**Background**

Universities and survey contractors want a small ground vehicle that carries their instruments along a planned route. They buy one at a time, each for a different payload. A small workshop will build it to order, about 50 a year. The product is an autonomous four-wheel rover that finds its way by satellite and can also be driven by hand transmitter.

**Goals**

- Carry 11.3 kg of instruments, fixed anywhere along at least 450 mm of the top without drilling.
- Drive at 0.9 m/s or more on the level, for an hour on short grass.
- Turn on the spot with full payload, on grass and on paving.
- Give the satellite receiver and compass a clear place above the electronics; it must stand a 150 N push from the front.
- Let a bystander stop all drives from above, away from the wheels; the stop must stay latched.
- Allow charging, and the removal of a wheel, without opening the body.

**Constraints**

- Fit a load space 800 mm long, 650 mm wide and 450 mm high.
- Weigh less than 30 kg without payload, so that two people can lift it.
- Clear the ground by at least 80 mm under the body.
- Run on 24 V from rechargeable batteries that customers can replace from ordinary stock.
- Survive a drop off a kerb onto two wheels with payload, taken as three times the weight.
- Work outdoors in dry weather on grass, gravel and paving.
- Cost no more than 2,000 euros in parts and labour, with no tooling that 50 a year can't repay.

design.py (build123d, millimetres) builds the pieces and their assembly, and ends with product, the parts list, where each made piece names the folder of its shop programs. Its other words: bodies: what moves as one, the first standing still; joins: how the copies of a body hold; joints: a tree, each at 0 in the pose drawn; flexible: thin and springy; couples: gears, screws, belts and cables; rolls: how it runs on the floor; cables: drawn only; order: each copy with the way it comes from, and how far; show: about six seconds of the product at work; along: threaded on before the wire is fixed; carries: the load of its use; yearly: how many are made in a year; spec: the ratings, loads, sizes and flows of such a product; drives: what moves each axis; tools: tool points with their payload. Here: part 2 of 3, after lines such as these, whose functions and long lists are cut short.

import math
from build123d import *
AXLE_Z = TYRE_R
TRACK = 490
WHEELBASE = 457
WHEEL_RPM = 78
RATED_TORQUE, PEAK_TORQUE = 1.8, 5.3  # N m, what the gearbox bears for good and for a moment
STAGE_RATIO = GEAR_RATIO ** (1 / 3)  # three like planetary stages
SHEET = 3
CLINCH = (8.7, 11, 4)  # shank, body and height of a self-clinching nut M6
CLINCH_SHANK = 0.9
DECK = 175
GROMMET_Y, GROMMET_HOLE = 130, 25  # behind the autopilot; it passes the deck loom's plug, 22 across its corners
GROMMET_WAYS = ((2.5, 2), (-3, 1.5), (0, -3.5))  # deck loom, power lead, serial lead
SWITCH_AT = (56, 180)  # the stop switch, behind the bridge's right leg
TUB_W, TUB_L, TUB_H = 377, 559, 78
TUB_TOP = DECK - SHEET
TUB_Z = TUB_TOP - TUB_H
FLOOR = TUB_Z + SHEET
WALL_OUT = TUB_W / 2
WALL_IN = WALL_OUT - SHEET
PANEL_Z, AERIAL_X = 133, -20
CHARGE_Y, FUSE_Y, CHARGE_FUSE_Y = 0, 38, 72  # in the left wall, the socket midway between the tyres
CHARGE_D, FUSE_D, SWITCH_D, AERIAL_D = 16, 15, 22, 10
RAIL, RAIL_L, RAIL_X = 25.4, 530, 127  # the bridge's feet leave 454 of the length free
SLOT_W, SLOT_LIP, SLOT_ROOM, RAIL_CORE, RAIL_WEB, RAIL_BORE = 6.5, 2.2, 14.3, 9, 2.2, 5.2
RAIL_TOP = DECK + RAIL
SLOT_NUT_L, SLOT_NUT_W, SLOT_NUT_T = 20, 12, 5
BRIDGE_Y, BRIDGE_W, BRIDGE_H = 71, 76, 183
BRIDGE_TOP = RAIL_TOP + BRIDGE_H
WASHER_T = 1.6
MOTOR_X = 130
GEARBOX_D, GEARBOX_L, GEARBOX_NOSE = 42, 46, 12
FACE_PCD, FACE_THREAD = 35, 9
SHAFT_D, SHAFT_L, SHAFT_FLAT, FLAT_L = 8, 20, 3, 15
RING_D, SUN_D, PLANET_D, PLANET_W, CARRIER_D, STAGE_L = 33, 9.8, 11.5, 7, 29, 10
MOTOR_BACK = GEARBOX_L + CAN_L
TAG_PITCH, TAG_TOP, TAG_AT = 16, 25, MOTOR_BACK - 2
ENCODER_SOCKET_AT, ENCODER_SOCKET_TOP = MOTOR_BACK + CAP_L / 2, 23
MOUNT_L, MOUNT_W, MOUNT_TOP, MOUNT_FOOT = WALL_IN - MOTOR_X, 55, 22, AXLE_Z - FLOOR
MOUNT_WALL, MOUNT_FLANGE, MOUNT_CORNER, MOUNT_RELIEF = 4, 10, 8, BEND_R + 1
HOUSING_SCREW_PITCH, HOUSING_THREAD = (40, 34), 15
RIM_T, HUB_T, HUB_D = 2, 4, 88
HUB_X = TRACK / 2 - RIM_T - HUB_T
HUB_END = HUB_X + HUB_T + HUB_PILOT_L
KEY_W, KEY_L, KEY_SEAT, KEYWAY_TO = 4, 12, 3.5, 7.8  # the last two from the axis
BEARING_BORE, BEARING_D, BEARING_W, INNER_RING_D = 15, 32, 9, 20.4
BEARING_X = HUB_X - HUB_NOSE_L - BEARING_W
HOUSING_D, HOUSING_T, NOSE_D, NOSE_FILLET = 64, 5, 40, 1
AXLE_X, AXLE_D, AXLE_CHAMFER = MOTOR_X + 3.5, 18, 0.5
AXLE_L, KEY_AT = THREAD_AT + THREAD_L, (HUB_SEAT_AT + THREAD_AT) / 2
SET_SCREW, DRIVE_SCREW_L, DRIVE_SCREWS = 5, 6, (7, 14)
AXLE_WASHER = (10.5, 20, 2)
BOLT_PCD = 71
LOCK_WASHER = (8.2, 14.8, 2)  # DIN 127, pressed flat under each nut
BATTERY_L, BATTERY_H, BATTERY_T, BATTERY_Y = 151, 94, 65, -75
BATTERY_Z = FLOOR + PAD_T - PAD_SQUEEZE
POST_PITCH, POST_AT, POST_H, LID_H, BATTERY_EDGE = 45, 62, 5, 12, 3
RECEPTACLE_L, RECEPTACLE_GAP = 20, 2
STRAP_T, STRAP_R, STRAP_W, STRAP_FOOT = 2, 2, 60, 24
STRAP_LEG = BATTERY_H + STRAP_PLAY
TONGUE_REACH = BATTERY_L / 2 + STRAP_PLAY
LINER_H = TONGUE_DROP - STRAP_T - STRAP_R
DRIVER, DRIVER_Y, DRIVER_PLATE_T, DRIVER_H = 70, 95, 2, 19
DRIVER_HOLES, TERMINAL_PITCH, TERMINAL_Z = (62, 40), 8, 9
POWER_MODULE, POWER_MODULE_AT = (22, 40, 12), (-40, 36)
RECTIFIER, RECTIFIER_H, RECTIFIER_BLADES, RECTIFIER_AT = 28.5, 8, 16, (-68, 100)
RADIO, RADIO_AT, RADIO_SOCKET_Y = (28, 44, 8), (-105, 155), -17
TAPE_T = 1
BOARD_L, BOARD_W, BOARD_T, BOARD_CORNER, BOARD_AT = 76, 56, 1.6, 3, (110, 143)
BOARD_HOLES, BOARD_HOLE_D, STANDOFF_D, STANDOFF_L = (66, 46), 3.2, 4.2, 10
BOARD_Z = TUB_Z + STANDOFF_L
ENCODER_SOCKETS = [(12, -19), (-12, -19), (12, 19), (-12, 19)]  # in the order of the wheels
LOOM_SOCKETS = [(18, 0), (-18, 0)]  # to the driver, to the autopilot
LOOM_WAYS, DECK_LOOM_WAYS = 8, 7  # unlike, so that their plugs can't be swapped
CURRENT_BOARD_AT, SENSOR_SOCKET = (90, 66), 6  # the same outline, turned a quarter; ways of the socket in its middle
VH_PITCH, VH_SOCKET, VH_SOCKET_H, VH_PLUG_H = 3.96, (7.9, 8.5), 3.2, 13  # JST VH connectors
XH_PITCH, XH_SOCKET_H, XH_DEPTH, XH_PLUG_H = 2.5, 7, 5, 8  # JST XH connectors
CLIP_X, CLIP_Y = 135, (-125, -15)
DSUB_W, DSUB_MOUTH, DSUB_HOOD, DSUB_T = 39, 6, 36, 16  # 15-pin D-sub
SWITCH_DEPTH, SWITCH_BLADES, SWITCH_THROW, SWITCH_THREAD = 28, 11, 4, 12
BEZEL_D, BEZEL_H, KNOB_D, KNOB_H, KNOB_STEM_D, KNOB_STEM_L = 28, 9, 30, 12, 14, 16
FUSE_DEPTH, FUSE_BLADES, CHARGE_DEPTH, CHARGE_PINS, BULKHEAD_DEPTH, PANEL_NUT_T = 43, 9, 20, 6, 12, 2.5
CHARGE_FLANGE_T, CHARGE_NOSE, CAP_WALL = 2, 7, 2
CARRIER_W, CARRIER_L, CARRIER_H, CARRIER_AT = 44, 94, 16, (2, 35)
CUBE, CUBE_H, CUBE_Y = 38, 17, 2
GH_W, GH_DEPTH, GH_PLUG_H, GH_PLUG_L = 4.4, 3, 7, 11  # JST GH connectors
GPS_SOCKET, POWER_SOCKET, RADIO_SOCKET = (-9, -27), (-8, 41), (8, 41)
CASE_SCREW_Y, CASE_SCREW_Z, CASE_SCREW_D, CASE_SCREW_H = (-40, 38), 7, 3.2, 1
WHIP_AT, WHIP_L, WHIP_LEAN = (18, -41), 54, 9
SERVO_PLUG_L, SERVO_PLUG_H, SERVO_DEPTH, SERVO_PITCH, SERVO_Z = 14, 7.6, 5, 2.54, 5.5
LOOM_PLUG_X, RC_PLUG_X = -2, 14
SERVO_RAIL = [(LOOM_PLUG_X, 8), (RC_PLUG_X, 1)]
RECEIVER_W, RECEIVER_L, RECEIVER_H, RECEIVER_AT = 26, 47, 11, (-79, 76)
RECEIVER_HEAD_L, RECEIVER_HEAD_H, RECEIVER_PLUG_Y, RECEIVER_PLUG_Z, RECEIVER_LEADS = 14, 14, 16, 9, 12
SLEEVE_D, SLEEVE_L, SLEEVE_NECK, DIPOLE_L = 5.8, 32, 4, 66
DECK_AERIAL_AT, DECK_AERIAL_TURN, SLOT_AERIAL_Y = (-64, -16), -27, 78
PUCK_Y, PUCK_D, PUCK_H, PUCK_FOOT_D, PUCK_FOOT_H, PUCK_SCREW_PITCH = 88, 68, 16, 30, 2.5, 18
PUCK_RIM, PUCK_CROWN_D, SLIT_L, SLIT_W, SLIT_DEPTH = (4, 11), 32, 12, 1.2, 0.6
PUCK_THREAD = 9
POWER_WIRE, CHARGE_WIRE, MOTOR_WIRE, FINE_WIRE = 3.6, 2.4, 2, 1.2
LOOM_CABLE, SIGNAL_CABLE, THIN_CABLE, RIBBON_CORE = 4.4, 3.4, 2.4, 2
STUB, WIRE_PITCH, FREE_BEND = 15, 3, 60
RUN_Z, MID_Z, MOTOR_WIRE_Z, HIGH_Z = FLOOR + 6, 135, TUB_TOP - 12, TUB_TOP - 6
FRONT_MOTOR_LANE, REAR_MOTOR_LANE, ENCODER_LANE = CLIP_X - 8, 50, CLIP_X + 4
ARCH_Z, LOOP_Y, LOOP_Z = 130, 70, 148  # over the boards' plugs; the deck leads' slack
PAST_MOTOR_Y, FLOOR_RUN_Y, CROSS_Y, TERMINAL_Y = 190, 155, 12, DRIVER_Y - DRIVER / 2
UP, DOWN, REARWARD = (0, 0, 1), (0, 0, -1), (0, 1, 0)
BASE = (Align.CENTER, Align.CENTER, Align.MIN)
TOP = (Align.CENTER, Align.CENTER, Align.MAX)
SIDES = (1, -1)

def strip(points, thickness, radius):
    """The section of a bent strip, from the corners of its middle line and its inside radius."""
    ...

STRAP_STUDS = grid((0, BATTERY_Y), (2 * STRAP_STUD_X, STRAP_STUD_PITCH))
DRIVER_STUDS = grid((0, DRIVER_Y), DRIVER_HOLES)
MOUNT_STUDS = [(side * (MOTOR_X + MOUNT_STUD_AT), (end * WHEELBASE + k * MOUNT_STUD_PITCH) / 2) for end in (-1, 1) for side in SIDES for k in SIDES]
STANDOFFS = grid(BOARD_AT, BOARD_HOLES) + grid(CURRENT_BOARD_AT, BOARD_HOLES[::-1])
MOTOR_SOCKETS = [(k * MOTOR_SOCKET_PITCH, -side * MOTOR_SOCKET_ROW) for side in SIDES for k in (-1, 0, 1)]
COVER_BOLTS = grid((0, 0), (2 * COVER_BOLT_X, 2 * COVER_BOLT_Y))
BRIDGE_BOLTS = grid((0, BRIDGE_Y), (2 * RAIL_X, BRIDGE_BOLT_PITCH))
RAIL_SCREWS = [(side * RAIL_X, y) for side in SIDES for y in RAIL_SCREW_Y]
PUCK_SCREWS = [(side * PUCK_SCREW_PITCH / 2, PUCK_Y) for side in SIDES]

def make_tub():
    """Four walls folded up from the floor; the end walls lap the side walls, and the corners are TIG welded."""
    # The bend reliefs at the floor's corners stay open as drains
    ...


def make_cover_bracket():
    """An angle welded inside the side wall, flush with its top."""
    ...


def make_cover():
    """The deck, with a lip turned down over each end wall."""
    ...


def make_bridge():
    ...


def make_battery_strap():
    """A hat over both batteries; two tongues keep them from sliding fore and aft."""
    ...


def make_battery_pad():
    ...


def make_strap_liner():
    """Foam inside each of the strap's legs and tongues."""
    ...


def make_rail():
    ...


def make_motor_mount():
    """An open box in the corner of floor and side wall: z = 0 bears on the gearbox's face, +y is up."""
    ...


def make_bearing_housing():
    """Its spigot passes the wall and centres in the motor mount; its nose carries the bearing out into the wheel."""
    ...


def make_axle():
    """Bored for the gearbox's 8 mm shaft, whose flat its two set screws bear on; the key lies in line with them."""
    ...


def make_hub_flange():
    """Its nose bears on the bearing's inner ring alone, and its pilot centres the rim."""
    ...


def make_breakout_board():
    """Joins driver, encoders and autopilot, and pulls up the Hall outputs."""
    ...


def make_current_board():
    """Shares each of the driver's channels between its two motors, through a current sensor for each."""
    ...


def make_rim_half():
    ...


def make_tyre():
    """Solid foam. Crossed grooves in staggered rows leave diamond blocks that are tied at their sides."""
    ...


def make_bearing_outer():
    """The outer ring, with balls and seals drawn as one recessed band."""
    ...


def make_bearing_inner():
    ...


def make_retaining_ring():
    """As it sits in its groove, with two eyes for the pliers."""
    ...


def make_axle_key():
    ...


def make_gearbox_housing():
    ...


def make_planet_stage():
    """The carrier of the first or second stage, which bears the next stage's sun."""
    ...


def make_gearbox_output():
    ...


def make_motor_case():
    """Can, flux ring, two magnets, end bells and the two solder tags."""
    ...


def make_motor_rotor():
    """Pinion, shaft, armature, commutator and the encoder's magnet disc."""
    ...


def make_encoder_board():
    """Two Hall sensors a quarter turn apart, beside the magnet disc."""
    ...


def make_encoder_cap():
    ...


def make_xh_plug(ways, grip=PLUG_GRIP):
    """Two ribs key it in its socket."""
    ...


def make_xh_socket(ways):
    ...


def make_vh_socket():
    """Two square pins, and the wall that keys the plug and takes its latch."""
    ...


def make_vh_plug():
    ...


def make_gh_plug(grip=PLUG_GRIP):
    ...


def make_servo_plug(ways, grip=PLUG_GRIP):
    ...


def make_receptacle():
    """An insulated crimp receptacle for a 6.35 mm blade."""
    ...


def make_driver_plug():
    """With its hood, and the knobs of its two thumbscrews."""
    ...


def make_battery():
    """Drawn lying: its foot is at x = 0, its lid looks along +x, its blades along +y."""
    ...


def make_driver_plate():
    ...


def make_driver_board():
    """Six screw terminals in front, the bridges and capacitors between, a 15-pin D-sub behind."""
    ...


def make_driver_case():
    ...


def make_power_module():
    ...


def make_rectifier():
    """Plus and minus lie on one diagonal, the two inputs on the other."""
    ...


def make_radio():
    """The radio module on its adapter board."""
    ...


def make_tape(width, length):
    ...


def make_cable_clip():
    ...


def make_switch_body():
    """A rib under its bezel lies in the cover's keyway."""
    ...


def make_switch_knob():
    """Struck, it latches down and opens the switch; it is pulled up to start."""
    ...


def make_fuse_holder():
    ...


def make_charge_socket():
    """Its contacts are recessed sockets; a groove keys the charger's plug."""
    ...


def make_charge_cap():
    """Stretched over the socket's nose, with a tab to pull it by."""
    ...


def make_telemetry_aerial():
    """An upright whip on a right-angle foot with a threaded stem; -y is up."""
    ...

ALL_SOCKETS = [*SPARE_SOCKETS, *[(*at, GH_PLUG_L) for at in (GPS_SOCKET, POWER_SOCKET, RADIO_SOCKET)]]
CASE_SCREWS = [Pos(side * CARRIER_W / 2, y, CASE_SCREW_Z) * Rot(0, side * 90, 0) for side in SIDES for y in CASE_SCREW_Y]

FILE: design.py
def make_carrier_board():
    """The board inside the carrier, whose sockets look up through the case."""
    with BuildPart() as board:
        with Locations((0, -1, CARRIER_H - 6)):
            Box(CARRIER_W - 4, CARRIER_L - 3, BOARD_T, align=BASE)
            for x, y, length in ALL_SOCKETS:
                with Locations((x, y + 1)):
                    Box(length, GH_W, 6, align=BASE)
        for x, y, length in ALL_SOCKETS:
            with Locations((x, y, CARRIER_H)):
                Box(length - 1.2, GH_W - 1.2, GH_DEPTH, align=TOP, mode=Mode.SUBTRACT)
        with Locations((0, CARRIER_L / 2 - 4, 1)):  # the servo rail
            Box(CARRIER_W - 6, 6, CARRIER_H - 6, align=BASE)
        for x, ways in SERVO_RAIL:
            with Locations(servo_place(x)):
                add(make_servo_plug(ways, 0), mode=Mode.SUBTRACT)
    return board.part


def servo_place(x):
    """Where a servo plug sits in the carrier's rear face."""
    return Pos(x, CARRIER_L / 2 - SERVO_DEPTH, SERVO_Z) * Rot(-90, 0, 0)


def make_carrier_case():
    """With the whip aerial of the traffic receiver."""
    with BuildPart() as case:
        with BuildSketch():
            RectangleRounded(CARRIER_W, CARRIER_L, 2.5)
        extrude(amount=CARRIER_H)
        chamfer(case.edges().group_by(Axis.Z)[-1], 0.6)
        with Locations((0, -4, 1.5)):
            Box(CARRIER_W - 4, CARRIER_L - 12, CARRIER_H - 3, align=BASE, mode=Mode.SUBTRACT)
        add(make_carrier_board(), mode=Mode.SUBTRACT)
        for x, y, length in ALL_SOCKETS:
            with Locations((x, y, CARRIER_H)):
                Box(length, GH_W, GH_DEPTH, align=TOP, mode=Mode.SUBTRACT)
        with Locations((0, CARRIER_L / 2, 1)):
            Box(CARRIER_W - 6, 2 * SERVO_DEPTH, CARRIER_H - 6, align=BASE, mode=Mode.SUBTRACT)
        with Locations(*CASE_SCREWS):
            Cylinder(CASE_SCREW_D / 2, CASE_SCREW_H, align=TOP, mode=Mode.SUBTRACT)
        with Locations(Pos(*WHIP_AT, CARRIER_H - 1) * Rot(0, WHIP_LEAN, 0)):
            Cylinder(0.7, WHIP_L, align=BASE)
    return case.part


def make_case_screw():
    """The flush head of one of the carrier's own screws, without its shank"""
    with BuildPart() as screw:
        Cylinder(CASE_SCREW_D / 2, CASE_SCREW_H, align=TOP)
        with PolarLocations(0, 2, 0, 180):
            Box(0.6 * CASE_SCREW_D, 0.4, CASE_SCREW_H, mode=Mode.SUBTRACT)
    return screw.part


def make_cube():
    with BuildPart() as cube:
        Box(CUBE, CUBE, CUBE_H, align=BASE)
        chamfer(cube.edges().filter_by(Axis.Z), 3)
        chamfer(cube.edges().group_by(Axis.Z)[-1], 1)
        with Locations((CUBE / 2, 0)):  # the USB socket's window
            Box(8, 12, 7, align=BASE, mode=Mode.SUBTRACT)
    return cube.part


RECEIVER_PLUG = Pos(RECEIVER_W / 2 - 9, RECEIVER_PLUG_Y, RECEIVER_PLUG_Z) * Rot(0, 90, 0) * Rot(0, 0, 90)


def make_receiver():
    with BuildPart() as receiver:
        Box(RECEIVER_W, RECEIVER_L, RECEIVER_H, align=BASE)
        with Locations((0, (RECEIVER_L - RECEIVER_HEAD_L) / 2)):
            Box(RECEIVER_W, RECEIVER_HEAD_L, RECEIVER_HEAD_H, align=BASE)
        fillet(receiver.edges().filter_by(Axis.Y).group_by(Axis.Z)[1] + receiver.edges().filter_by(Axis.Y).group_by(Axis.Z)[-1], 2)
        with Locations((0, -7, RECEIVER_H)):  # the label's recess
            Box(RECEIVER_W - 7, 26, 0.8, mode=Mode.SUBTRACT)
        with Locations(Pos(0, -RECEIVER_L / 2, RECEIVER_H / 2) * Rot(90, 0, 0)), GridLocations(RECEIVER_LEADS, 0, 2, 1):
            Cylinder(1.8, 4, align=BASE)
        with Locations(RECEIVER_PLUG):
            add(make_servo_plug(1, 0), mode=Mode.SUBTRACT)
    return receiver.part


def make_receiver_aerial():
    """A sleeved dipole at the end of a thin lead."""
    with BuildPart() as aerial:
        Cylinder(SLEEVE_D / 2, SLEEVE_L, align=BASE)
        chamfer(aerial.edges().filter_by(GeomType.CIRCLE), 1)
        with Locations((0, 0, -SLEEVE_NECK)):
            Cylinder(1.8, DIPOLE_L, align=BASE)
    return aerial.part


def make_puck():
    """Satellite receiver and compass on its short foot."""
    r, low = PUCK_D / 2, PUCK_FOOT_H
    skin = [(PUCK_FOOT_D / 2 + 3, low), (r, low + PUCK_RIM[0]), (r, low + PUCK_RIM[1]), (PUCK_CROWN_D / 2, low + PUCK_H)]
    slit = [*skin[1:3], Vector(skin[2]) + (Vector(skin[3]) - Vector(skin[2])).normalized() * SLIT_L]
    with BuildPart() as puck:
        with BuildSketch(Plane.XZ) as section:
            Polygon((0, 0), (PUCK_FOOT_D / 2, 0), (PUCK_FOOT_D / 2, low), *skin, (0, low + PUCK_H), align=None)
            fillet(section.vertices().group_by(Axis.X)[-1], 1.5)
        revolve()
        with BuildSketch(Plane.XZ):  # the two light slits run up the rim and onto the top
            add(strip(slit, 2 * SLIT_DEPTH, SLIT_DEPTH))
            mirror(about=Plane.YZ)
        extrude(amount=SLIT_W / 2, both=True, mode=Mode.SUBTRACT)
        with GridLocations(PUCK_SCREW_PITCH, 0, 2, 1):
            Cylinder(3 / 2, PUCK_THREAD, align=BASE, mode=Mode.SUBTRACT)
    return puck.part


def make_grommet():
    """It grips each lead in a hole of its own size, and keeps rain off the driver below.

    The leads are laid in through slits once their plugs have passed the cover; the slits are drawn shut
    """
    with BuildPart() as grommet:
        with Locations((0, 0, -SHEET / 2)):
            Cylinder(GROMMET_HOLE / 2 + 2, SHEET + 5)
        fillet(grommet.edges().filter_by(GeomType.CIRCLE), 1.5)
        for at, d in zip(GROMMET_WAYS, (SIGNAL_CABLE, 2 * FINE_WIRE, THIN_CABLE)):
            with Locations(at):
                Hole(d / 2)
        with BuildSketch():
            Circle(GROMMET_HOLE)
            Circle(GROMMET_HOLE / 2, mode=Mode.SUBTRACT)
        extrude(amount=-SHEET, mode=Mode.SUBTRACT)
    return grommet.part


# Wheel nuts sit on lock washers, the nuts on axles and studs have nylon inserts; all other screws into metal get threadlocker

KEY = {3: 2, 4: 3, 5: 3, 6: 4}


def hexagon(across_flats, height, bore=0):
    with BuildPart() as prism:
        with BuildSketch():
            RegularPolygon(across_flats / 2, 6, major_radius=False)
        extrude(amount=height)
        with BuildSketch(Plane.XZ) as crown:
            Rectangle(across_flats * 0.6, height, align=(Align.MIN, Align.MIN))
            chamfer(crown.vertices().group_by(Axis.X)[-1], min(across_flats * 0.09, height * 0.4))
        revolve(mode=Mode.INTERSECT)
        if bore:
            Hole(bore / 2)
    return prism.part


def shank(d, length):
    with BuildPart() as rod:
        Cylinder(d / 2, length, align=TOP)
        chamfer(rod.edges().group_by(Axis.Z)[0], min(0.12 * d, 0.6))
    return rod.part


def make_hex_bolt(d, length):
    with BuildPart() as bolt:
        add(hexagon(*{6: (10, 4), 8: (13, 5.3)}[d]))
        add(shank(d, length))
    return bolt.part


def make_socket_screw(d, length, head_d, head_h, edge):
    with BuildPart() as screw:
        Cylinder(head_d / 2, head_h, align=BASE)
        fillet(screw.edges().group_by(Axis.Z)[-1], edge)
        add(shank(d, length))
        with BuildSketch(Plane.XY.offset(head_h)):
            RegularPolygon(KEY[d] / 2, 6, major_radius=False)
        extrude(amount=-0.55 * head_h, mode=Mode.SUBTRACT)
    return screw.part


def make_button_screw(d, length):
    head_d, head_h = {3: (5.7, 1.65), 5: (9.5, 2.75), 6: (10.5, 3.3)}[d]
    return make_socket_screw(d, length, head_d, head_h, 0.85 * head_h)


def make_set_screw(length):
    with BuildPart() as screw:
        add(shank(SET_SCREW, length))
        with BuildSketch():
            RegularPolygon(SET_SCREW / 4, 6, major_radius=False)
        extrude(amount=-0.4 * length, mode=Mode.SUBTRACT)
    return screw.part


def make_lock_nut(d):
    across, steel, height = {3: (5.5, 2.4, 4), 5: (8, 4.7, 6.2), 10: (16, 8.4, 11.4)}[d]
    with BuildPart() as nut:
        add(hexagon(across, steel))
        with Locations((0, 0, steel)):
            Cone(across * 0.47, across * 0.4, height - steel, align=BASE)
        Hole(d / 2)
    return nut.part


def make_ring(bore, outside, height):
    with BuildPart() as ring:
        Cylinder(outside / 2, height, align=BASE)
        Hole(bore / 2)
    return ring.part


def make_lock_washer():
    with BuildPart() as washer:
        add(make_ring(*LOCK_WASHER))
        Box(LOCK_WASHER[1], 1, LOCK_WASHER[2], align=(Align.MIN, Align.CENTER, Align.MIN), mode=Mode.SUBTRACT)
    return washer.part


def make_clinch_nut():
    neck, body, height = CLINCH
    with BuildPart() as nut:
        Cylinder(body / 2, height, align=BASE)
        Cylinder(neck / 2, CLINCH_SHANK, align=TOP)
        Hole(6 / 2)
    return nut.part


def make_stud(d, length):
    with BuildPart() as stud:
        Cylinder(d / 2, length, align=BASE)
        chamfer(stud.edges().group_by(Axis.Z)[-1], 0.12 * d)
    return stud.part


def make_slot_nut():
    """Bears under the lips of a 10 series slot."""
    with BuildPart() as nut:
        Box(SLOT_NUT_W, SLOT_NUT_L, SLOT_NUT_T, align=TOP)
        chamfer(nut.edges().filter_by(Axis.Y).group_by(Axis.Z)[0], SLOT_NUT_T / 2)
        Hole(6 / 2)
    return nut.part


# ---- Places

FLIP = Rot(180, 0, 0)
RADIAL = Rot(-90, 0, 0)  # turns +z to +y
WHEELS = [("front right", 1, -1, -34), ("front left", -1, -1, 7), ("rear right", 1, 1, 0), ("rear left", -1, 1, 0)]  # side, end, angle as drawn


def across(side, y, z):
    """+z points out through that side wall, +y is up; the origin lies in the body's middle plane."""
    return Plane((0, y, z), x_dir=(0, side, 0), z_dir=(side, 0, 0)).location


def out(distance):
    return Pos(0, 0, distance)


FIXED = [across(side, end * WHEELBASE / 2, AXLE_Z) for _, side, end, _ in WHEELS]
TURNING = [place * Rot(0, 0, wheel[3]) for place, wheel in zip(FIXED, WHEELS)]
MOTORS = [place * out(MOTOR_X) for place in FIXED]
FACE_SCREWS = PolarLocations(FACE_PCD / 2, 4, 45).local_locations
WHEEL_BOLTS = PolarLocations(BOLT_PCD / 2, 4, 45).local_locations
HOUSING_SCREWS = GridLocations(*HOUSING_SCREW_PITCH, 2, 2).local_locations
CHARGE, *FUSES = [across(-1, y, PANEL_Z) * out(WALL_OUT) for y in (CHARGE_Y, FUSE_Y, CHARGE_FUSE_Y)]
SWITCH = Pos(*SWITCH_AT, DECK)
BULKHEAD = Pos(AERIAL_X, TUB_L / 2, PANEL_Z) * RADIAL
RECTIFIER_PLACE = Pos(*RECTIFIER_AT, FLOOR)
LINER_Z = BATTERY_Z + BATTERY_T - STRAP_R - LINER_H / 2
LINERS = [Pos(0, BATTERY_Y, LINER_Z) * Rot(0, 0, 90 * k) * Pos(0, STRAP_LEG if k % 2 else TONGUE_REACH) * Rot(90, 0, 0) for k in range(4)]
BATTERIES = [Pos(0, BATTERY_Y, BATTERY_Z + BATTERY_T / 2) * Rot(0, turn, 0) for turn in (0, 180)]
PANEL_BLADES = [*[(place, FUSE_BLADES, FUSE_DEPTH) for place in FUSES], (SWITCH, SWITCH_BLADES, SWITCH_DEPTH)]
RECEPTACLES = [
    *[place * Pos(BATTERY_H + POST_H, POST_AT + RECEPTACLE_GAP, side * POST_PITCH / 2) * RADIAL * Rot(0, 0, 90) for place in BATTERIES for side in SIDES],
    *[place * Pos(0, side * pitch / 2, -depth - RECEPTACLE_GAP) * FLIP for place, pitch, depth in PANEL_BLADES for side in SIDES],
    *[RECTIFIER_PLACE * Pos(x * RECTIFIER_BLADES / 2, y * RECTIFIER_BLADES / 2, RECTIFIER_H + RECEPTACLE_GAP) for x, y in ((-1, -1), (1, -1), (-1, 1))],
]
DRIVER_PLACE = Pos(0, DRIVER_Y, FLOOR)
DRIVER_PLUG = DRIVER_PLACE * Pos(0, DRIVER / 2, TERMINAL_Z) * RADIAL
POWER_PLACE = Pos(*POWER_MODULE_AT, FLOOR + TAPE_T) * Rot(0, 0, -90)
RADIO_PLACE = Pos(*RADIO_AT, FLOOR + TAPE_T)
BOARD_PLACE = Pos(*BOARD_AT, BOARD_Z)
SOCKETS_4, (SOCKET_8, SOCKET_7) = [[BOARD_PLACE * Pos(*at, BOARD_T) for at in group] for group in (ENCODER_SOCKETS, LOOM_SOCKETS)]
PLUG_8, PLUG_7 = [place * out(XH_SOCKET_H - XH_DEPTH) for place in (SOCKET_8, SOCKET_7)]
PLUGS_4 = [*[place * Pos(0, ENCODER_SOCKET_TOP - XH_DEPTH, -ENCODER_SOCKET_AT) * RADIAL for place in MOTORS], *[place * out(XH_SOCKET_H - XH_DEPTH) for place in SOCKETS_4]]
CURRENT_PLACE = Pos(*CURRENT_BOARD_AT, BOARD_Z) * Rot(0, 0, 90)
SOCKETS_2 = [CURRENT_PLACE * Pos(x, y, BOARD_T) * Rot(0, 0, math.copysign(90, y)) for x, y in MOTOR_SOCKETS]
PLUGS_2 = [place * out(VH_SOCKET_H) for place in SOCKETS_2]
SOCKET_6 = CURRENT_PLACE * out(BOARD_T)
PLUG_6 = SOCKET_6 * out(XH_SOCKET_H - XH_DEPTH)
CARRIER = Pos(*CARRIER_AT, DECK + TAPE_T)
RECEIVER = Pos(*RECEIVER_AT, DECK + TAPE_T)
GH_PLUGS = [
    *[CARRIER * Pos(*at, CARRIER_H - GH_DEPTH) for at in (GPS_SOCKET, POWER_SOCKET, RADIO_SOCKET)],
    POWER_PLACE * out(POWER_MODULE[2] - GH_DEPTH),
    RADIO_PLACE * Pos(0, RADIO_SOCKET_Y, BOARD_T + 1),
]
SERVO_PLUGS = [CARRIER * servo_place(RC_PLUG_X), RECEIVER * RECEIVER_PLUG]
LOOM_PLUG = CARRIER * servo_place(LOOM_PLUG_X)


def cradled(d):
    """How far out from the rail's middle, and how far under it, a rod lies between a side slot's web and its lip."""
    off_web, lip = (RAIL_WEB + d) / math.sqrt(2), RAIL / 2 - SLOT_LIP
    edge = SLOT_W / 2 + off_web
    reach = (lip + edge) / 2 - math.sqrt(d ** 2 / 8 - (lip - edge) ** 2 / 4)
    return Pos(reach, 0, off_web - reach)


AERIALS = [
    Pos(*DECK_AERIAL_AT, DECK + SLEEVE_D / 2) * Rot(0, 0, DECK_AERIAL_TURN) * Rot(0, 90, 0) * out(SLEEVE_NECK),
    Pos(-RAIL_X, SLOT_AERIAL_Y, DECK + RAIL / 2) * cradled(SLEEVE_D) * RADIAL * out(SLEEVE_NECK),
]


# ---- Cables

def tip(place, z, x=0, y=0):
    """A point of a placed piece."""
    return (place * Pos(x, y, z)).position


def cable(d, colour, *corners, radius=None):
    """A cable along straight runs, with a round bend at each corner."""
    corners = [Vector(c) for c in corners]
    runs = [b - a for a, b in zip(corners, corners[1:])]
    turns = [0, *[math.tan(math.radians(a.get_angle(b)) / 2) for a, b in zip(runs, runs[1:])], 0]
    through = [(corners[0], runs[0])]
    for k in range(1, len(runs)):
        room = min(runs[k - 1].length / (turns[k - 1] + turns[k]), runs[k].length / (turns[k] + turns[k + 1]))
        back = turns[k] * min(radius or 5 * d, room)
        through += [(corners[k] - runs[k - 1].normalized() * back, runs[k - 1]), (corners[k] + runs[k].normalized() * back, runs[k])]
    through.append((corners[-1], runs[-1]))
    kept = [through[0], *[b for a, b in zip(through, through[1:]) if (b[0] - a[0]).length > 0.5]]
    return {"d": d, "finish": f"{colour} plastic", "through": [["body", [round(v, 2) for v in at], [round(v, 3) for v in way.normalized()]] for at, way in kept]}


def above(point, z):
    return Vector(point.X, point.Y, z)


def cores(d, colours, across, *corners, radius=FREE_BEND):
    """A flat lead: its cores lie side by side along across, which is one step or one for each corner."""
    ways = across if isinstance(across, list) else [across] * len(corners)
    shifts = [(k - (len(colours) - 1) / 2) * d for k in range(len(colours))]
    return [cable(d, colour, *[Vector(at) + Vector(way) * shift for at, way in zip(corners, ways)], radius=radius) for colour, shift in zip(colours, shifts)]


def supply_cables():
    """Batteries, fuses, rectifier, switch, charge socket and power module; the switch's pair lies loose, so that the deck's rear can be raised 150 mm."""
    link_a, minus, plus, link_b, fuse_out, fuse_in, charge_out, charge_in, switch_in, switch_out, cathode, brake_anode, charge_anode = [tip(place, RECEPTACLE_L) for place in RECEPTACLES]
    module_in, module_out = [[tip(POWER_PLACE, POWER_MODULE[2] / 2, side * TERMINAL_PITCH / 2, end * POWER_MODULE[1] / 2) for side in (-1, 1)] for end in (-1, 1)]
    charge_plus, charge_minus = [tip(CHARGE, -CHARGE_DEPTH, y=side * CHARGE_PINS / 2) for side in SIDES]
    ahead, inward, pair = Vector(0, STUB, 0), Vector(STUB, 0, 0), Vector(0, POWER_WIRE / 2, 0)
    low, high = switch_in.Z - 12, cathode.Z + STUB
    return [
        cable(POWER_WIRE, "red", link_a, link_a + ahead, link_b + ahead, link_b),
        cable(POWER_WIRE, "red", plus, plus + ahead, (plus.X, FUSE_Y, fuse_in.Z), fuse_in),
        cable(POWER_WIRE, "red", fuse_out, (cathode.X - STUB, FUSE_Y, fuse_out.Z), above(cathode - pair, high), cathode - pair),
        cable(POWER_WIRE, "red", cathode + pair, above(cathode + pair, high), (cathode.X + 10, 150, high), (-60, switch_in.Y + 12, low), (20, switch_in.Y + 12, low), above(switch_in, low), switch_in),
        cable(POWER_WIRE, "red", switch_out, above(switch_out, low), (25, switch_out.Y + 17, low), (-52, switch_out.Y + 17, low), (brake_anode.X + 4, 150, high), above(brake_anode + pair, high), brake_anode + pair),
        cable(POWER_WIRE, "red", brake_anode - pair, above(brake_anode - pair, high), (brake_anode.X - 8, 62, high), (module_in[0].X - 20, 62, module_in[0].Z), module_in[0] - (20, 0, 0), module_in[0]),
        cable(POWER_WIRE, "black", minus, minus + (0, 12, 0), (60, minus.Y + 12, ARCH_Z - 2), (module_in[1].X - STUB, minus.Y + 12, ARCH_Z - 2), module_in[1] - inward, module_in[1]),
        *[cable(POWER_WIRE, colour, end, (x, end.Y, end.Z), (x, TERMINAL_Y, end.Z)) for colour, end, x in zip(("red", "black"), module_out, (-TERMINAL_PITCH / 2, TERMINAL_PITCH / 2))],
        cable(CHARGE_WIRE, "red", charge_plus, charge_plus + 2 * inward, (charge_in.X - STUB, 18, RUN_Z + 10), (charge_in.X + 10, 55, RUN_Z + 10), charge_in + (10, 0, 0), charge_in),
        cable(CHARGE_WIRE, "red", charge_out, charge_out + (20, 0, 0), above(charge_anode, charge_out.Z), charge_anode),
        cable(CHARGE_WIRE, "black", charge_minus, charge_minus + inward, (charge_minus.X + STUB, 22, RUN_Z), (-100, 22, RUN_Z), module_in[1] + (-20, -4, 0), module_in[1] + (0, -4, 0)),
    ]


def motor_cables():
    """A pair from each channel to the current board, and from there to each motor; the front pairs run through the clips beside the batteries."""
    cables = []
    for k, colour in enumerate(("red", "black")):
        step = k * WIRE_PITCH
        pins = [tip(place, VH_PLUG_H, (k - 0.5) * VH_PITCH) for place in PLUGS_2]
        rows = {1: pins[:3], -1: pins[3:]}
        for side, (_, feed, _) in rows.items():
            terminal = Vector(side * (1.5 + k) * TERMINAL_PITCH, TERMINAL_Y, RUN_Z + 5)
            riser, z = terminal - (0, 8, 0), MID_Z - side * (WIRE_PITCH + step)
            cables.append(cable(MOTOR_WIRE, colour, terminal, riser, above(riser, z), (feed.X, riser.Y, z), above(feed, z), feed))
        for (_, side, end, _), place in zip(WHEELS, MOTORS):
            tag, pin = tip(place, -TAG_AT, side * (0.5 - k) * TAG_PITCH, TAG_TOP), rows[side][end + 1]
            top = above(tag, MOTOR_WIRE_Z)
            if end < 0:
                lane, cross_y = side * (FRONT_MOTOR_LANE + step), CROSS_Y + step
                drop = [(lane, cross_y + 10, RUN_Z), (lane, cross_y + 10, ARCH_Z + step)] if side > 0 else [(lane, cross_y, RUN_Z), (45 - step, cross_y, RUN_Z), (45 - step, cross_y, MID_Z)]
                way = [(lane / 2, tag.Y, top.Z), (lane, -PAST_MOTOR_Y, MID_Z), (lane, -FLOOR_RUN_Y - 10, RUN_Z), *drop, above(pin, drop[-1][2])]
            elif side > 0:
                way = [(pin.X, tag.Y, top.Z + step), above(pin, top.Z + step)]
            else:
                lane = step - REAR_MOTOR_LANE
                way = [(lane, tag.Y, top.Z), (lane, pin.Y, top.Z - step), above(pin, top.Z - step)]
            cables.append(cable(MOTOR_WIRE, colour, tag, top, *way, pin))
    return cables


def signal_cables():
    """Encoders, current sensors, driver and radio."""
    ends = [tip(place, XH_PLUG_H) for place in PLUGS_4]
    driver_loom, sensors = tip(PLUG_8, XH_PLUG_H), tip(PLUG_6, XH_PLUG_H)
    loom_entry, sensor_entry = [tip(DRIVER_PLUG, DSUB_MOUTH + DSUB_HOOD / 2 + side * LOOM_CABLE / 2, DSUB_W / 2) for side in SIDES]
    coax, bulkhead = tip(RADIO_PLACE, RADIO[2] / 2, y=RADIO[1] / 2 - 2), tip(BULKHEAD, -BULKHEAD_DEPTH)
    cables = []
    for (_, side, end, _), start, stop in zip(WHEELS, ends, ends[4:]):
        if end < 0:
            lane, cross_y, z = ENCODER_LANE + side * WIRE_PITCH, 5 - PAST_MOTOR_Y - side * WIRE_PITCH, MID_Z + side * WIRE_PITCH
            way = [(start.X, cross_y, HIGH_Z), (lane, cross_y, HIGH_Z - 10), (lane, -FLOOR_RUN_Y, RUN_Z), (lane, 60, RUN_Z), (lane, 100, z), above(stop, z)]
        else:
            cross_y = PAST_MOTOR_Y + 14 + side * WIRE_PITCH
            way = [(start.X + 20, cross_y, HIGH_Z), (70, cross_y, HIGH_Z), (stop.X - 5, cross_y - 10, MID_Z + 10), above(stop, MID_Z + 5)]
        cables.append(cable(SIGNAL_CABLE, "grey", start, above(start, HIGH_Z), *way, stop))
    behind_motor = bulkhead.Y - 10
    return [
        *cables,
        cable(LOOM_CABLE, "grey", loom_entry, loom_entry + (30, 0, 0), (80, loom_entry.Y - 3, MID_Z - 3), above(driver_loom, MID_Z - 3), driver_loom),
        cable(SIGNAL_CABLE, "grey", sensor_entry, sensor_entry + (20, 0, 0), (sensors.X - 20, 115, MID_Z - 8), (sensors.X, 100, MID_Z - 8), above(sensors, MID_Z - 8), sensors),
        cable(MOTOR_WIRE, "black", coax, (coax.X, PAST_MOTOR_Y, coax.Z), (coax.X, PAST_MOTOR_Y + 5, MOTOR_WIRE_Z - 4), (coax.X, behind_motor, MOTOR_WIRE_Z - 4),
              (-60, behind_motor, PANEL_Z), (bulkhead.X, behind_motor, PANEL_Z), bulkhead),
    ]


def deck_cables():
    """The three leads that pass the grommet stay with the tub: they are unplugged at the autopilot and go down through the cover's hole before it is lifted.

    The puck's eight cores are drawn as three, and the power lead's six as two
    """
    gps, power, serial, power_source, serial_source = [tip(place, GH_PLUG_H) for place in GH_PLUGS]
    carrier_end, receiver_end = [tip(place, SERVO_DEPTH) for place in SERVO_PLUGS]  # the cores end on their crimp contacts
    servo_rail, deck_loom = tip(LOOM_PLUG, SERVO_PLUG_L), tip(PLUG_7, XH_PLUG_H)
    roots = [tip(RECEIVER, RECEIVER_H / 2, side * RECEIVER_LEADS / 2, -RECEIVER_L / 2 - 4) for side in SIDES]
    on_deck, in_slot = [tip(place, -SLEEVE_NECK) for place in AERIALS]
    loom_way, power_way, serial_way = [Vector(x, GROMMET_Y + y) for x, y in GROMMET_WAYS]
    under_puck = Vector(-5, PUCK_Y + 26, BRIDGE_TOP + PUCK_FOOT_H + PUCK_RIM[0])
    # The puck's flat lead twists as it hangs and fans out at both ends: each corner, and the way across the lead there.
    ribbon = [
        (under_puck, (2, 0, 0)), (under_puck + (-2, 0, -30), (0.6, -0.8, 0)), ((-1, 115, 318), (1, -0.1, 0)), ((25, 114, 262), (0.9, 0.2, 0.4)),
        ((27, 102, 226), (0.8, 0.2, -0.6)), ((27, 60, 215), (0.4, 0, -0.9)), ((27, 5, 215), (0.2, -0.1, -1)), (gps + (0, 0, 10), (1.2, 0, -0.7)), (gps, (2, 0, 0)),
    ]
    return [
        *cores(RIBBON_CORE, ["black"] * 3, [way for _, way in ribbon], *[at for at, _ in ribbon]),
        *cores(FINE_WIRE, ("brown", "red", "orange"), UP, receiver_end, receiver_end + (17, 0, 0), (-42, 100, 191), (0, 114, 203), (26, 130, 191), carrier_end + (0, 21, 0), carrier_end),
        *cores(FINE_WIRE, ("red", "black"), (1, 0, 0), power, above(power, 201), power + (2, 30, -4), above(power_way, 190), above(power_way, LOOP_Z + 5), (-8, PAST_MOTOR_Y - 20, LOOP_Z + 5),
               (-12, PAST_MOTOR_Y - 20, ARCH_Z), (-30, LOOP_Y, ARCH_Z), above(power_source, ARCH_Z), power_source, radius=10),
        cable(SIGNAL_CABLE, "#c8401e", servo_rail, servo_rail + (0, 10, 0), (6, 114, 189), above(loom_way, 190), above(loom_way, LOOP_Z), (10, LOOP_Y, LOOP_Z),
              (40, LOOP_Y, LOOP_Z), (55, deck_loom.Y - 10, LOOP_Z), above(deck_loom, LOOP_Z), deck_loom),
        cable(THIN_CABLE, "black", serial, above(serial, 205), above(serial_way, 196), above(serial_way, LOOP_Z + 5), (-15, LOOP_Y, LOOP_Z + 5), (-35, LOOP_Y, LOOP_Z + 5),
              (-40, serial_source.Y, LOOP_Z + 5), above(serial_source, LOOP_Z + 5), serial_source),
        cable(FINE_WIRE, "grey", roots[0], roots[0] + (0, -5, 0), (-88, 32, on_deck.Z), (-84, -5, on_deck.Z), on_deck, radius=FREE_BEND),
        cable(FINE_WIRE, "grey", roots[1], roots[1] + (0, -10, 0), (in_slot.X + 8, 44, DECK + RAIL / 2), (in_slot.X, 58, DECK + RAIL / 2), in_slot, radius=FREE_BEND),
    ]


# ---- The product

def copies(piece, *numbers):
    return [f"{piece}-{n}" for n in numbers]


def of_wheel(k, piece, each=1):
    """The copies of a piece that belong to wheel k."""
    return copies(piece, *range(k * each + 1, (k + 1) * each + 1))


def put(names, way, travel):
    return {"put": names, "from": list(way), "travel": travel}


def made(folder, material, finish):
    return {"folder": folder, "material": material, "finish": finish}


def bought(name, finish, material, grams, *threads):
    return {"bought": name, "finish": finish, "material": material, "grams": grams, **({"threads": list(threads)} if threads else {})}


def thread(male, d, pitch, start, end):
    return {"male": male, "d": d, "pitch": pitch, "from": list(start), "to": list(end)}


def panel_nut(name, d, pitch, grams=2):
    return bought(name, "nickel", "brass", grams, thread(False, d, pitch, (0, 0, 0), (0, 0, PANEL_NUT_T)))


FOUR, EIGHT = range(1, 5), range(1, 9)
WHEEL_PIECES = {"Gearbox output": 1, "Bearing inner ring": 1, "Axle": 1, "Drive screw": 2, "Axle key": 1, "Hub flange": 1, "Axle washer": 1, "Axle nut": 1,
                "Rim half": 2, "Tyre": 1, "Wheel bolt": 4, "Wheel washer": 4, "Wheel nut": 4}
GEARMOTOR_PIECES = ("Gearbox housing", "Motor case", "Encoder board", "Encoder cap", "Motor rotor", "First planet stage", "Second planet stage", "Gearbox output")
bodies, joints, couples, drives, joins = {"body": ["Tub-1"], "switch knob": ["Switch knob-1"]}, [], [], [], []
bracket_steps, drive_steps, wheel_steps = [], [], []

for k, (name, side, end, _) in enumerate(WHEELS):
    n, outward, inward = k + 1, (side, 0, 0), (-side, 0, 0)
    first, second = f"First planet stage-{n}", f"Second planet stage-{n}"
    inner_rim, outer_rim = of_wheel(k, "Rim half", 2)
    bodies[f"{name} wheel"] = [copy for piece, each in WHEEL_PIECES.items() for copy in of_wheel(k, piece, each)]
    bodies.update({f"{name} second stage": [second], f"{name} first stage": [first], f"{name} rotor": [f"Motor rotor-{n}"]})
    for part, x in (("wheel", WALL_OUT), ("second stage", MOTOR_X - GEARBOX_NOSE - STAGE_L), ("first stage", MOTOR_X - GEARBOX_NOSE - 2 * STAGE_L), ("rotor", MOTOR_X - GEARBOX_L)):
        joints.append({"name": f"{name} {part}", "type": "hinge", "on": "body", "moves": f"{name} {part}", "at": [side * x, end * WHEELBASE / 2, AXLE_Z], "axis": [1, 0, 0]})
    train = [("wheel", f"Gearbox output-{n}"), ("second stage", second), ("first stage", first), ("rotor", f"Motor rotor-{n}")]
    for (slow, slow_copy), (fast, fast_copy) in zip(train, train[1:]):
        couples.append({"follows": f"{name} {fast}", "drive": f"{name} {slow}", "ratio": STAGE_RATIO, "between": [fast_copy, slow_copy], "unit": True})
    # The motor gives about 1.8 N m an ampere at the wheel, over 0.4 A idle: 1.4 A for the rated torque, 3.3 A for the peak.
    # Turning on the spot on concrete of friction 0.65 takes 3.1 N m a wheel empty and 4.7 loaded, for a second or two.
    # The current limit ends such turns at a friction of 1.1 empty and 0.7 loaded: on ground that grips more it is steered in wide arcs.
    drives.append({"joint": f"{name} wheel", "by": [f"Motor case-{n}", f"Motor rotor-{n}"], "rated": RATED_TORQUE, "peak": PEAK_TORQUE, "speed": WHEEL_RPM * 6, "brake": False})
    joins += [
        [f"Cover bracket-{n}", "Tub-1", "weld"],  # TIG fillets
        [f"Bearing outer ring-{n}", f"Bearing housing-{n}", "press"], [f"Bearing inner ring-{n}", f"Axle-{n}", "press"], [f"Axle key-{n}", f"Axle-{n}", "press"],
        [f"Retaining ring-{n}", f"Bearing housing-{n}", "snap"],
        # Nuts, studs and standoffs are self-clinching: the sheet flows into a groove under a knurl
        [f"Cover nut-{n}", f"Cover bracket-{n}", "press"],
        *[[copy, "Tub-1", "press"] for copy in (f"Strap stud-{n}", f"Driver stud-{n}", *of_wheel(k, "Mount stud", 2), *of_wheel(k, "Standoff", 2))],
        [f"Tyre-{n}", inner_rim, "press"], [f"Tyre-{n}", outer_rim, "press"],  # the bolted rim halves hold the beads on their seats
        [f"Encoder plug-{n}", f"Encoder cap-{n}", "press"], [f"Encoder plug-{n + 4}", f"Encoder socket-{n}", "press"],  # latched plugs
        [f"Encoder socket-{n}", "Breakout board-1", "solder"], [f"Cable clip-{n}", "Tub-1", "glue"], [f"Strap liner-{n}", "Battery strap-1", "glue"],  # self-adhesive
    ]
    radial = tip(TURNING[k], 0, y=1) - tip(TURNING[k], 0)
    bracket_steps += [
        {"group": f"bracket {n}", "steps": [{"put": [f"Cover bracket-{n}"]}, put([f"Cover nut-{n}"], DOWN, 30)]},
        put([f"@bracket {n}"], UP, 40),
    ]
    # Every screw is tightened at its step. Pilot and spigot share the mount's bore, so gearbox and bearing are in line within 0.06.
    drive_steps += [
        {"group": f"{name} gearmotor", "steps": [
            {"put": [f"Motor mount-{n}"]},
            put([f"{piece}-{n}" for piece in GEARMOTOR_PIECES], inward, SHAFT_L + 2),
            put(of_wheel(k, "Motor screw", 4), outward, MOUNT_L + 10)]},
        put([f"@{name} gearmotor"], UP, 90),
        {"group": f"{name} bearing", "steps": [
            {"put": [f"Bearing housing-{n}"]},
            {"group": f"{name} axle", "steps": [
                {"put": [f"Axle-{n}"]},
                put([f"Bearing outer ring-{n}", f"Bearing inner ring-{n}"], outward, 45),
                put([f"Axle key-{n}"], radial, 10)]},
            put([f"@{name} axle"], outward, 110),
            put([f"Retaining ring-{n}"], outward, 35)]},
        put([f"@{name} bearing"], outward, 60),  # with the key on the side of the shaft's flat, which shows through the mount's open top and the tapped holes
        put(of_wheel(k, "Housing screw", 4), outward, 60),
        put(of_wheel(k, "Mount nut", 2), UP, 60),
        put(of_wheel(k, "Drive screw", 2), radial, 30),  # to 3.5 N m; they carry the torque, and the bearing holds the axle in
    ]
    # Wheel and hub are bolted up on the bench, and come off as one by the axle's nut. The bolts also hold the rim shut; the foam tyre has no air to burst it.
    wheel_steps += [
        {"group": f"{name} wheel set", "steps": [
            {"put": [f"Hub flange-{n}"]},
            put(of_wheel(k, "Wheel bolt", 4), inward, 25),
            {"group": f"{name} tyre", "steps": [{"put": [f"Tyre-{n}"]}, put([inner_rim], inward, 50), put([outer_rim], outward, 50)]},
            put([f"@{name} tyre"], outward, 60),
            put(of_wheel(k, "Wheel washer", 4), outward, 45),
            put(of_wheel(k, "Wheel nut", 4), outward, 45)]},
        put([f"@{name} wheel set"], outward, 65),
        put([f"Axle washer-{n}"], outward, 40),
        put([f"Axle nut-{n}"], outward, 40),  # to 15 N m and no more: the axle's neck bears less than an M10 bolt
    ]

joints.append({"name": "main switch", "type": "slide", "on": "body", "moves": "switch knob", "at": list(tip(SWITCH, BEZEL_H)), "axis": list(UP),
               "range": [0, SWITCH_THROW], "holds_by": ["Switch knob-1", "Main switch-1"]})
BLADE_HOSTS = [*[host for host in ("Battery-1", "Battery-2", "Fuse holder-1", "Charge fuse holder-1", "Main switch-1") for _ in SIDES], *["Rectifier-1"] * 3]
joins += [
    *[[f"Blade receptacle-{n + 1}", host, "press"] for n, host in enumerate(BLADE_HOSTS)],
    *[[f"Motor plug-{n}", f"Motor socket-{n}", "press"] for n in range(1, 7)],
    *[[socket, "Current board-1", "solder"] for socket in (*copies("Motor socket", *range(1, 7)), "Sensor socket-1")],
    ["Sensor plug-1", "Sensor socket-1", "press"], ["Rectifier stud-1", "Tub-1", "press"], ["Charge cap-1", "Charge socket-1", "press"],
    *[[f"{tape}-1", other, "glue"] for tape, *pair in (("Power module tape", "Power module-1", "Tub-1"), ("Radio tape", "Telemetry radio-1", "Tub-1"),
                                                       ("Autopilot tape", "Carrier case-1", "Cover-1"), ("Receiver tape", "Receiver-1", "Cover-1")) for other in pair],
    *[[f"Locking plug-{n + 1}", host, "press"] for n, host in enumerate(["Carrier board-1"] * 3 + ["Power module-1", "Telemetry radio-1"])],
    *[[f"{loom} plug-1", f"{loom} socket-1", "press"] for loom in ("Loom", "Deck loom")],
    *[[f"{loom} socket-1", "Breakout board-1", "solder"] for loom in ("Loom", "Deck loom")],
    ["Servo plug-1", "Carrier board-1", "press"], ["Servo plug-2", "Receiver-1", "press"], ["Servo rail plug-1", "Carrier board-1", "press"], ["Driver plug-1", "Driver board-1", "press"],
    ["Battery pad-1", "Tub-1", "glue"],  # self-adhesive foam
    ["Receiver aerial-1", "Cover-1", "rests"], ["Receiver aerial-2", "Rail-2", "rests"],  # they lie loose at the ends of their leads
]

GEARMOTOR = "planetary gearbox motor IG42, 24 V 35 W, 84:1, 78 rpm, with two-channel Hall encoder"
TYRE = "solid polyurethane foam tyre 3.00-4 for a split rim"
BEARING = "ball bearing 6002-2RS, 15 x 32 x 9"
MOTOR_DRIVER = "brushed motor driver 2 x 20 A, 30 V, programmable, with encoder and analogue inputs"
AUTOPILOT = "autopilot cube on its carrier, 5 V 2.5 W"
STOP_SWITCH = "latching push-pull mushroom stop switch, 22 mm, sealed, 24 V DC 20 A"
TAPE = "double-sided foam tape, 1 mm"
ALUMINIUM = "aluminium 5052-H32"

if __name__ == "__main__":
    tyre, rim, axle, hub = make_tyre(), make_rim_half(), make_axle(), make_hub_flange()
    mount, housing, bracket, liner = make_motor_mount(), make_bearing_housing(), make_cover_bracket(), make_strap_liner()
    inner_ring, outer_ring, retaining_ring = make_bearing_inner(), make_bearing_outer(), make_retaining_ring()
    drive_screw, axle_key, axle_washer, axle_nut = make_set_screw(DRIVE_SCREW_L), make_axle_key(), make_ring(*AXLE_WASHER), make_lock_nut(10)
    gearbox, output, stage, can, rotor = make_gearbox_housing(), make_gearbox_output(), make_planet_stage(), make_motor_case(), make_motor_rotor()
    encoder, cap, face_screw = make_encoder_board(), make_encoder_cap(), make_socket_screw(4, 10, 7, 4, 0.4)
    wheel_bolt, wheel_washer, wheel_nut = make_hex_bolt(8, 20), make_lock_washer(), hexagon(13, 6.8, 8)
    housing_screw, cover_nut, case_screw = make_button_screw(5, 16), make_clinch_nut(), make_case_screw()
    rail, slot_nut, rail_screw, deck_bolt, bridge_washer = make_rail(), make_slot_nut(), make_button_screw(6, 10), make_hex_bolt(6, 12), make_ring(6.6, 16, WASHER_T)
    battery, receptacle, stud, stud_nut = make_battery(), make_receptacle(), make_stud(5, 15), make_lock_nut(5)
    driver_stud, driver_nut, standoff, small_screw = make_stud(3, 10), make_lock_nut(3), make_ring(3, STANDOFF_D, STANDOFF_L), make_button_screw(3, 10)
    socket_4, plug_4 = make_xh_socket(4), make_xh_plug(4)
    socket_2, plug_2, fuse_holder, fuse_nut = make_vh_socket(), make_vh_plug(), make_fuse_holder(), hexagon(19, PANEL_NUT_T, FUSE_D)
    gh_plug, servo_plug, aerial, clip = make_gh_plug(), make_servo_plug(1), make_receiver_aerial(), make_cable_clip()

    assembly = Compound(children=[
        Pos(0, 0, TUB_Z) * make_tub(),  # Tub-1
        *[Pos(math.copysign(WALL_IN, x), y, TUB_TOP) * Rot(0, 0, 0 if x > 0 else 180) * bracket for x, y in COVER_BOLTS],  # Cover bracket
        *[Pos(x, y, TUB_TOP - SHEET) * FLIP * cover_nut for x, y in COVER_BOLTS],  # Cover nut
        *[place * mount for place in MOTORS],  # Motor mount
        *[Pos(*at, TUB_Z) * stud for at in MOUNT_STUDS],  # Mount stud
        *[Pos(*at, FLOOR + MOUNT_WALL) * stud_nut for at in MOUNT_STUDS],  # Mount nut
        *[place * gearbox for place in MOTORS],  # Gearbox housing
        *[place * can for place in MOTORS],  # Motor case
        *[place * out(-MOTOR_BACK) * encoder for place in MOTORS],  # Encoder board
        *[place * out(-MOTOR_BACK) * cap for place in MOTORS],  # Encoder cap
        *[place * rotor for place in MOTORS],  # Motor rotor
        *[place * out(-GEARBOX_NOSE - 2 * STAGE_L) * stage for place in MOTORS],  # First planet stage
        *[place * out(-GEARBOX_NOSE - STAGE_L) * stage for place in MOTORS],  # Second planet stage
        *[place * out(MOTOR_X) * output for place in TURNING],  # Gearbox output
        *[place * hole * out(MOUNT_WALL) * face_screw for place in MOTORS for hole in FACE_SCREWS],  # Motor screw
        *[place * out(WALL_OUT) * housing for place in FIXED],  # Bearing housing
        *[place * out(BEARING_X) * outer_ring for place in FIXED],  # Bearing outer ring
        *[place * out(BEARING_X) * inner_ring for place in TURNING],  # Bearing inner ring
        *[place * out(BEARING_X + BEARING_W) * retaining_ring for place in FIXED],  # Retaining ring
        *[place * hole * out(WALL_OUT + HOUSING_T) * housing_screw for place in FIXED for hole in HOUSING_SCREWS],  # Housing screw
        *[place * out(AXLE_X) * axle for place in TURNING],  # Axle
        *[place * Pos(0, SHAFT_FLAT + DRIVE_SCREW_L, AXLE_X + z) * RADIAL * drive_screw for place in TURNING for z in DRIVE_SCREWS],  # Drive screw
        *[place * Pos(0, KEY_SEAT, AXLE_X + KEY_AT) * RADIAL * axle_key for place in TURNING],  # Axle key
        *[place * out(HUB_X) * hub for place in TURNING],  # Hub flange
        *[place * out(HUB_END) * axle_washer for place in TURNING],  # Axle washer
        *[place * out(HUB_END + AXLE_WASHER[2]) * axle_nut for place in TURNING],  # Axle nut
        *[place * out(TRACK / 2) * Rot(0, turn, 0) * rim for place in TURNING for turn in (180, 0)],  # Rim half
        *[place * out(TRACK / 2) * tyre for place in TURNING],  # Tyre
        *[place * hole * out(HUB_X) * FLIP * wheel_bolt for place in TURNING for hole in WHEEL_BOLTS],  # Wheel bolt
        *[place * hole * out(TRACK / 2 + RIM_T) * wheel_washer for place in TURNING for hole in WHEEL_BOLTS],  # Wheel washer
        *[place * hole * out(TRACK / 2 + RIM_T + LOCK_WASHER[2]) * wheel_nut for place in TURNING for hole in WHEEL_BOLTS],  # Wheel nut
        Pos(0, BATTERY_Y, FLOOR) * make_battery_pad(),  # Battery pad-1
        *[place * battery for place in BATTERIES],  # Battery
        Pos(0, BATTERY_Y, FLOOR) * make_battery_strap(),  # Battery strap-1
        *[place * liner for place in LINERS],  # Strap liner
        *[Pos(*at, TUB_Z) * stud for at in STRAP_STUDS],  # Strap stud
        *[Pos(*at, FLOOR + STRAP_T) * stud_nut for at in STRAP_STUDS],  # Strap nut
        *[place * receptacle for place in RECEPTACLES],  # Blade receptacle
        SWITCH * make_switch_body(),  # Main switch-1
        SWITCH * out(BEZEL_H) * make_switch_knob(),  # Switch knob-1
        SWITCH * out(-SHEET) * FLIP * hexagon(27, PANEL_NUT_T, SWITCH_D),  # Switch nut-1
        FUSES[0] * fuse_holder,  # Fuse holder-1
        FUSES[1] * fuse_holder,  # Charge fuse holder-1
        *[place * out(-SHEET) * FLIP * fuse_nut for place in FUSES],  # Fuse holder nut
        RECTIFIER_PLACE * make_rectifier(),  # Rectifier-1
        Pos(*RECTIFIER_AT, TUB_Z) * make_stud(5, 20),  # Rectifier stud-1
        RECTIFIER_PLACE * out(RECTIFIER_H) * stud_nut,  # Rectifier nut-1
        CHARGE * make_charge_socket(),  # Charge socket-1
        CHARGE * out(-SHEET) * FLIP * hexagon(19, PANEL_NUT_T, CHARGE_D),  # Charge socket nut-1
        CHARGE * out(CHARGE_FLANGE_T) * make_charge_cap(),  # Charge cap-1
        BULKHEAD * make_telemetry_aerial(),  # Telemetry aerial-1
        BULKHEAD * out(-SHEET) * FLIP * hexagon(14, PANEL_NUT_T, AERIAL_D),  # Aerial nut-1
        DRIVER_PLACE * make_driver_plate(),  # Driver plate-1
        DRIVER_PLACE * make_driver_board(),  # Driver board-1
        DRIVER_PLACE * make_driver_case(),  # Driver case-1
        DRIVER_PLUG * make_driver_plug(),  # Driver plug-1
        *[Pos(*at, TUB_Z) * driver_stud for at in DRIVER_STUDS],  # Driver stud
        *[Pos(*at, FLOOR + DRIVER_PLATE_T) * driver_nut for at in DRIVER_STUDS],  # Driver nut
        POWER_PLACE * out(-TAPE_T) * make_tape(*POWER_MODULE[:2]),  # Power module tape-1
        POWER_PLACE * make_power_module(),  # Power module-1
        RADIO_PLACE * out(-TAPE_T) * make_tape(*RADIO[:2]),  # Radio tape-1
        RADIO_PLACE * make_radio(),  # Telemetry radio-1
        *[Pos(*at, TUB_Z) * standoff for at in STANDOFFS],  # Standoff
        BOARD_PLACE * make_breakout_board(),  # Breakout board-1
        CURRENT_PLACE * make_current_board(),  # Current board-1
        *[Pos(*at, BOARD_Z + BOARD_T) * small_screw for at in STANDOFFS],  # Board screw
        *[place * socket_4 for place in SOCKETS_4],  # Encoder socket
        SOCKET_8 * make_xh_socket(LOOM_WAYS),  # Loom socket-1
        SOCKET_7 * make_xh_socket(DECK_LOOM_WAYS),  # Deck loom socket-1
        *[place * plug_4 for place in PLUGS_4],  # Encoder plug
        PLUG_8 * make_xh_plug(LOOM_WAYS),  # Loom plug-1
        PLUG_7 * make_xh_plug(DECK_LOOM_WAYS),  # Deck loom plug-1
        *[place * socket_2 for place in SOCKETS_2],  # Motor socket
        *[place * plug_2 for place in PLUGS_2],  # Motor plug
        SOCKET_6 * make_xh_socket(SENSOR_SOCKET),  # Sensor socket-1
        PLUG_6 * make_xh_plug(SENSOR_SOCKET),  # Sensor plug-1
        *[Pos(side * CLIP_X, y, FLOOR) * clip for side in SIDES for y in CLIP_Y],  # Cable clip
        Pos(0, 0, DECK) * make_cover(),  # Cover-1
        *[Pos(*at, DECK) * deck_bolt for at in COVER_BOLTS],  # Cover bolt
        Pos(0, GROMMET_Y, DECK) * make_grommet(),  # Grommet-1
        *[Pos(side * RAIL_X, 0, DECK + RAIL / 2) * rail for side in SIDES],  # Rail
        *[Pos(*at, DECK + SLOT_LIP) * Rot(0, 180, 0) * slot_nut for at in RAIL_SCREWS],  # Slot nut
        *[Pos(*at, RAIL_TOP - SLOT_LIP) * slot_nut for at in BRIDGE_BOLTS],  # Slot nut
        *[Pos(*at, TUB_TOP) * FLIP * rail_screw for at in RAIL_SCREWS],  # Rail screw
        Pos(0, BRIDGE_Y, RAIL_TOP) * make_bridge(),  # Bridge-1
        *[Pos(*at, RAIL_TOP + SHEET) * bridge_washer for at in BRIDGE_BOLTS],  # Bridge washer
        *[Pos(*at, RAIL_TOP + SHEET + WASHER_T) * deck_bolt for at in BRIDGE_BOLTS],  # Bridge bolt
        Pos(0, PUCK_Y, BRIDGE_TOP) * make_puck(),  # GPS puck-1
        *[Pos(*at, BRIDGE_TOP - SHEET) * FLIP * small_screw for at in PUCK_SCREWS],  # Puck screw
        CARRIER * out(-TAPE_T) * make_tape(CARRIER_W, CARRIER_L),  # Autopilot tape-1
        CARRIER * make_carrier_case(),  # Carrier case-1
        CARRIER * make_carrier_board(),  # Carrier board-1
        *[CARRIER * place * case_screw for place in CASE_SCREWS],  # Carrier screw
        CARRIER * Pos(0, CUBE_Y, CARRIER_H) * make_cube(),  # Autopilot cube-1
        *[place * gh_plug for place in GH_PLUGS],  # Locking plug
        *[place * servo_plug for place in SERVO_PLUGS],  # Servo plug
        LOOM_PLUG * make_servo_plug(8),  # Servo rail plug-1
        RECEIVER * out(-TAPE_T) * make_tape(RECEIVER_W, RECEIVER_L),  # Receiver tape-1
        RECEIVER * make_receiver(),  # Receiver-1
        *[place * aerial for place in AERIALS],  # Receiver aerial
    ])

product = {
    "name": "Autonomous GPS four-wheel rover",
    "yearly": 50,
    "pieces": {
        "Tub": made("tub", ALUMINIUM, "aluminium"),
        "Cover bracket": made("cover_bracket", ALUMINIUM, "aluminium"),
        "Cover": made("cover", ALUMINIUM, "aluminium"),
        "Bridge": made("bridge", ALUMINIUM, "aluminium"),
        "Battery strap": made("battery_strap", ALUMINIUM, "aluminium"),
        "Battery pad": made("battery_pad", "foam", "black foam"),
        "Strap liner": made("strap_liner", "foam", "black foam"),
        "Rail": made("rail", "aluminium 6063-T6", "anodised aluminium"),
        "Motor mount": made("motor_mount", "aluminium 6061-T6", "aluminium"),
        "Bearing housing": made("bearing_housing", "aluminium 6061-T6", "aluminium"),
        "Axle": made("axle", "structural steel S355", "blackened steel"),  # zinc, black passivated, like its washer and nut
        "Hub flange": made("hub_flange", "structural steel S355", "black paint"),
        "Breakout board": made("breakout_board", "FR4", "green plastic"),
        "Current board": made("current_board", "FR4", "green plastic"),
        "Gearbox housing": bought(GEARMOTOR, "blackened steel", "steel", 170, *[thread(False, 4, 0.7, hole.position, tip(hole, -FACE_THREAD)) for hole in FACE_SCREWS]),
        "Gearbox output": bought(GEARMOTOR, "steel", "steel", 45),
        "First planet stage": bought(GEARMOTOR, "steel", "steel", 30),
        "Second planet stage": bought(GEARMOTOR, "steel", "steel", 30),
        "Motor case": bought(GEARMOTOR, "zinc steel", "steel", 220),
        "Motor rotor": bought(GEARMOTOR, "copper", "steel", 130),
        "Encoder board": bought(GEARMOTOR, "green plastic", "FR4", 4),
        "Encoder cap": bought(GEARMOTOR, "black plastic", "ABS", 6),
        "Bearing outer ring": bought(BEARING, "steel", "bearing steel 100Cr6", 21),
        "Bearing inner ring": bought(BEARING, "steel", "bearing steel 100Cr6", 9),
        "Retaining ring": {**bought("internal retaining ring DIN 472 32 x 1.2", "stainless steel", "stainless spring steel 301", 2), "flexible": True},
        "Axle key": bought("parallel key DIN 6885 A 4 x 4 x 12", "steel", "steel C45", 1.4),
        "Tyre": bought(TYRE, "black rubber", "foam", 1060),
        "Rim half": bought("half of a pressed steel split rim 2.10-4, four bolts", "black paint", "steel DC01", 260),
        "Battery": bought("sealed lead-acid battery 12 V 8 Ah, 6.35 mm blades", "black plastic", "ABS", 2500),
        "Main switch": bought(STOP_SWITCH, "yellow plastic", "PBT-GF30 V0", 28, thread(True, SWITCH_D, 1, (0, 0, -SHEET + 1), (0, 0, -SWITCH_THREAD))),
        "Switch knob": bought(STOP_SWITCH, "red plastic", "PBT-GF30 V0", 8),
        "Switch nut": panel_nut("panel nut M22 x 1", SWITCH_D, 1, 5),
        **{name: bought(f"panel fuse holder with {amps} A 32 V cartridge fuse", "black plastic", "PBT-GF30 V0", 18, thread(True, FUSE_D, 1, (0, 0, 0), (0, 0, -12)))
           for name, amps in (("Fuse holder", 20), ("Charge fuse holder", 5))},
        "Rectifier": bought("bridge rectifier GBPC3502, 35 A 200 V, 6.35 mm blades", "black plastic", "PBT-GF30 V0", 18),
        "Fuse holder nut": panel_nut("panel nut M15 x 1", FUSE_D, 1),
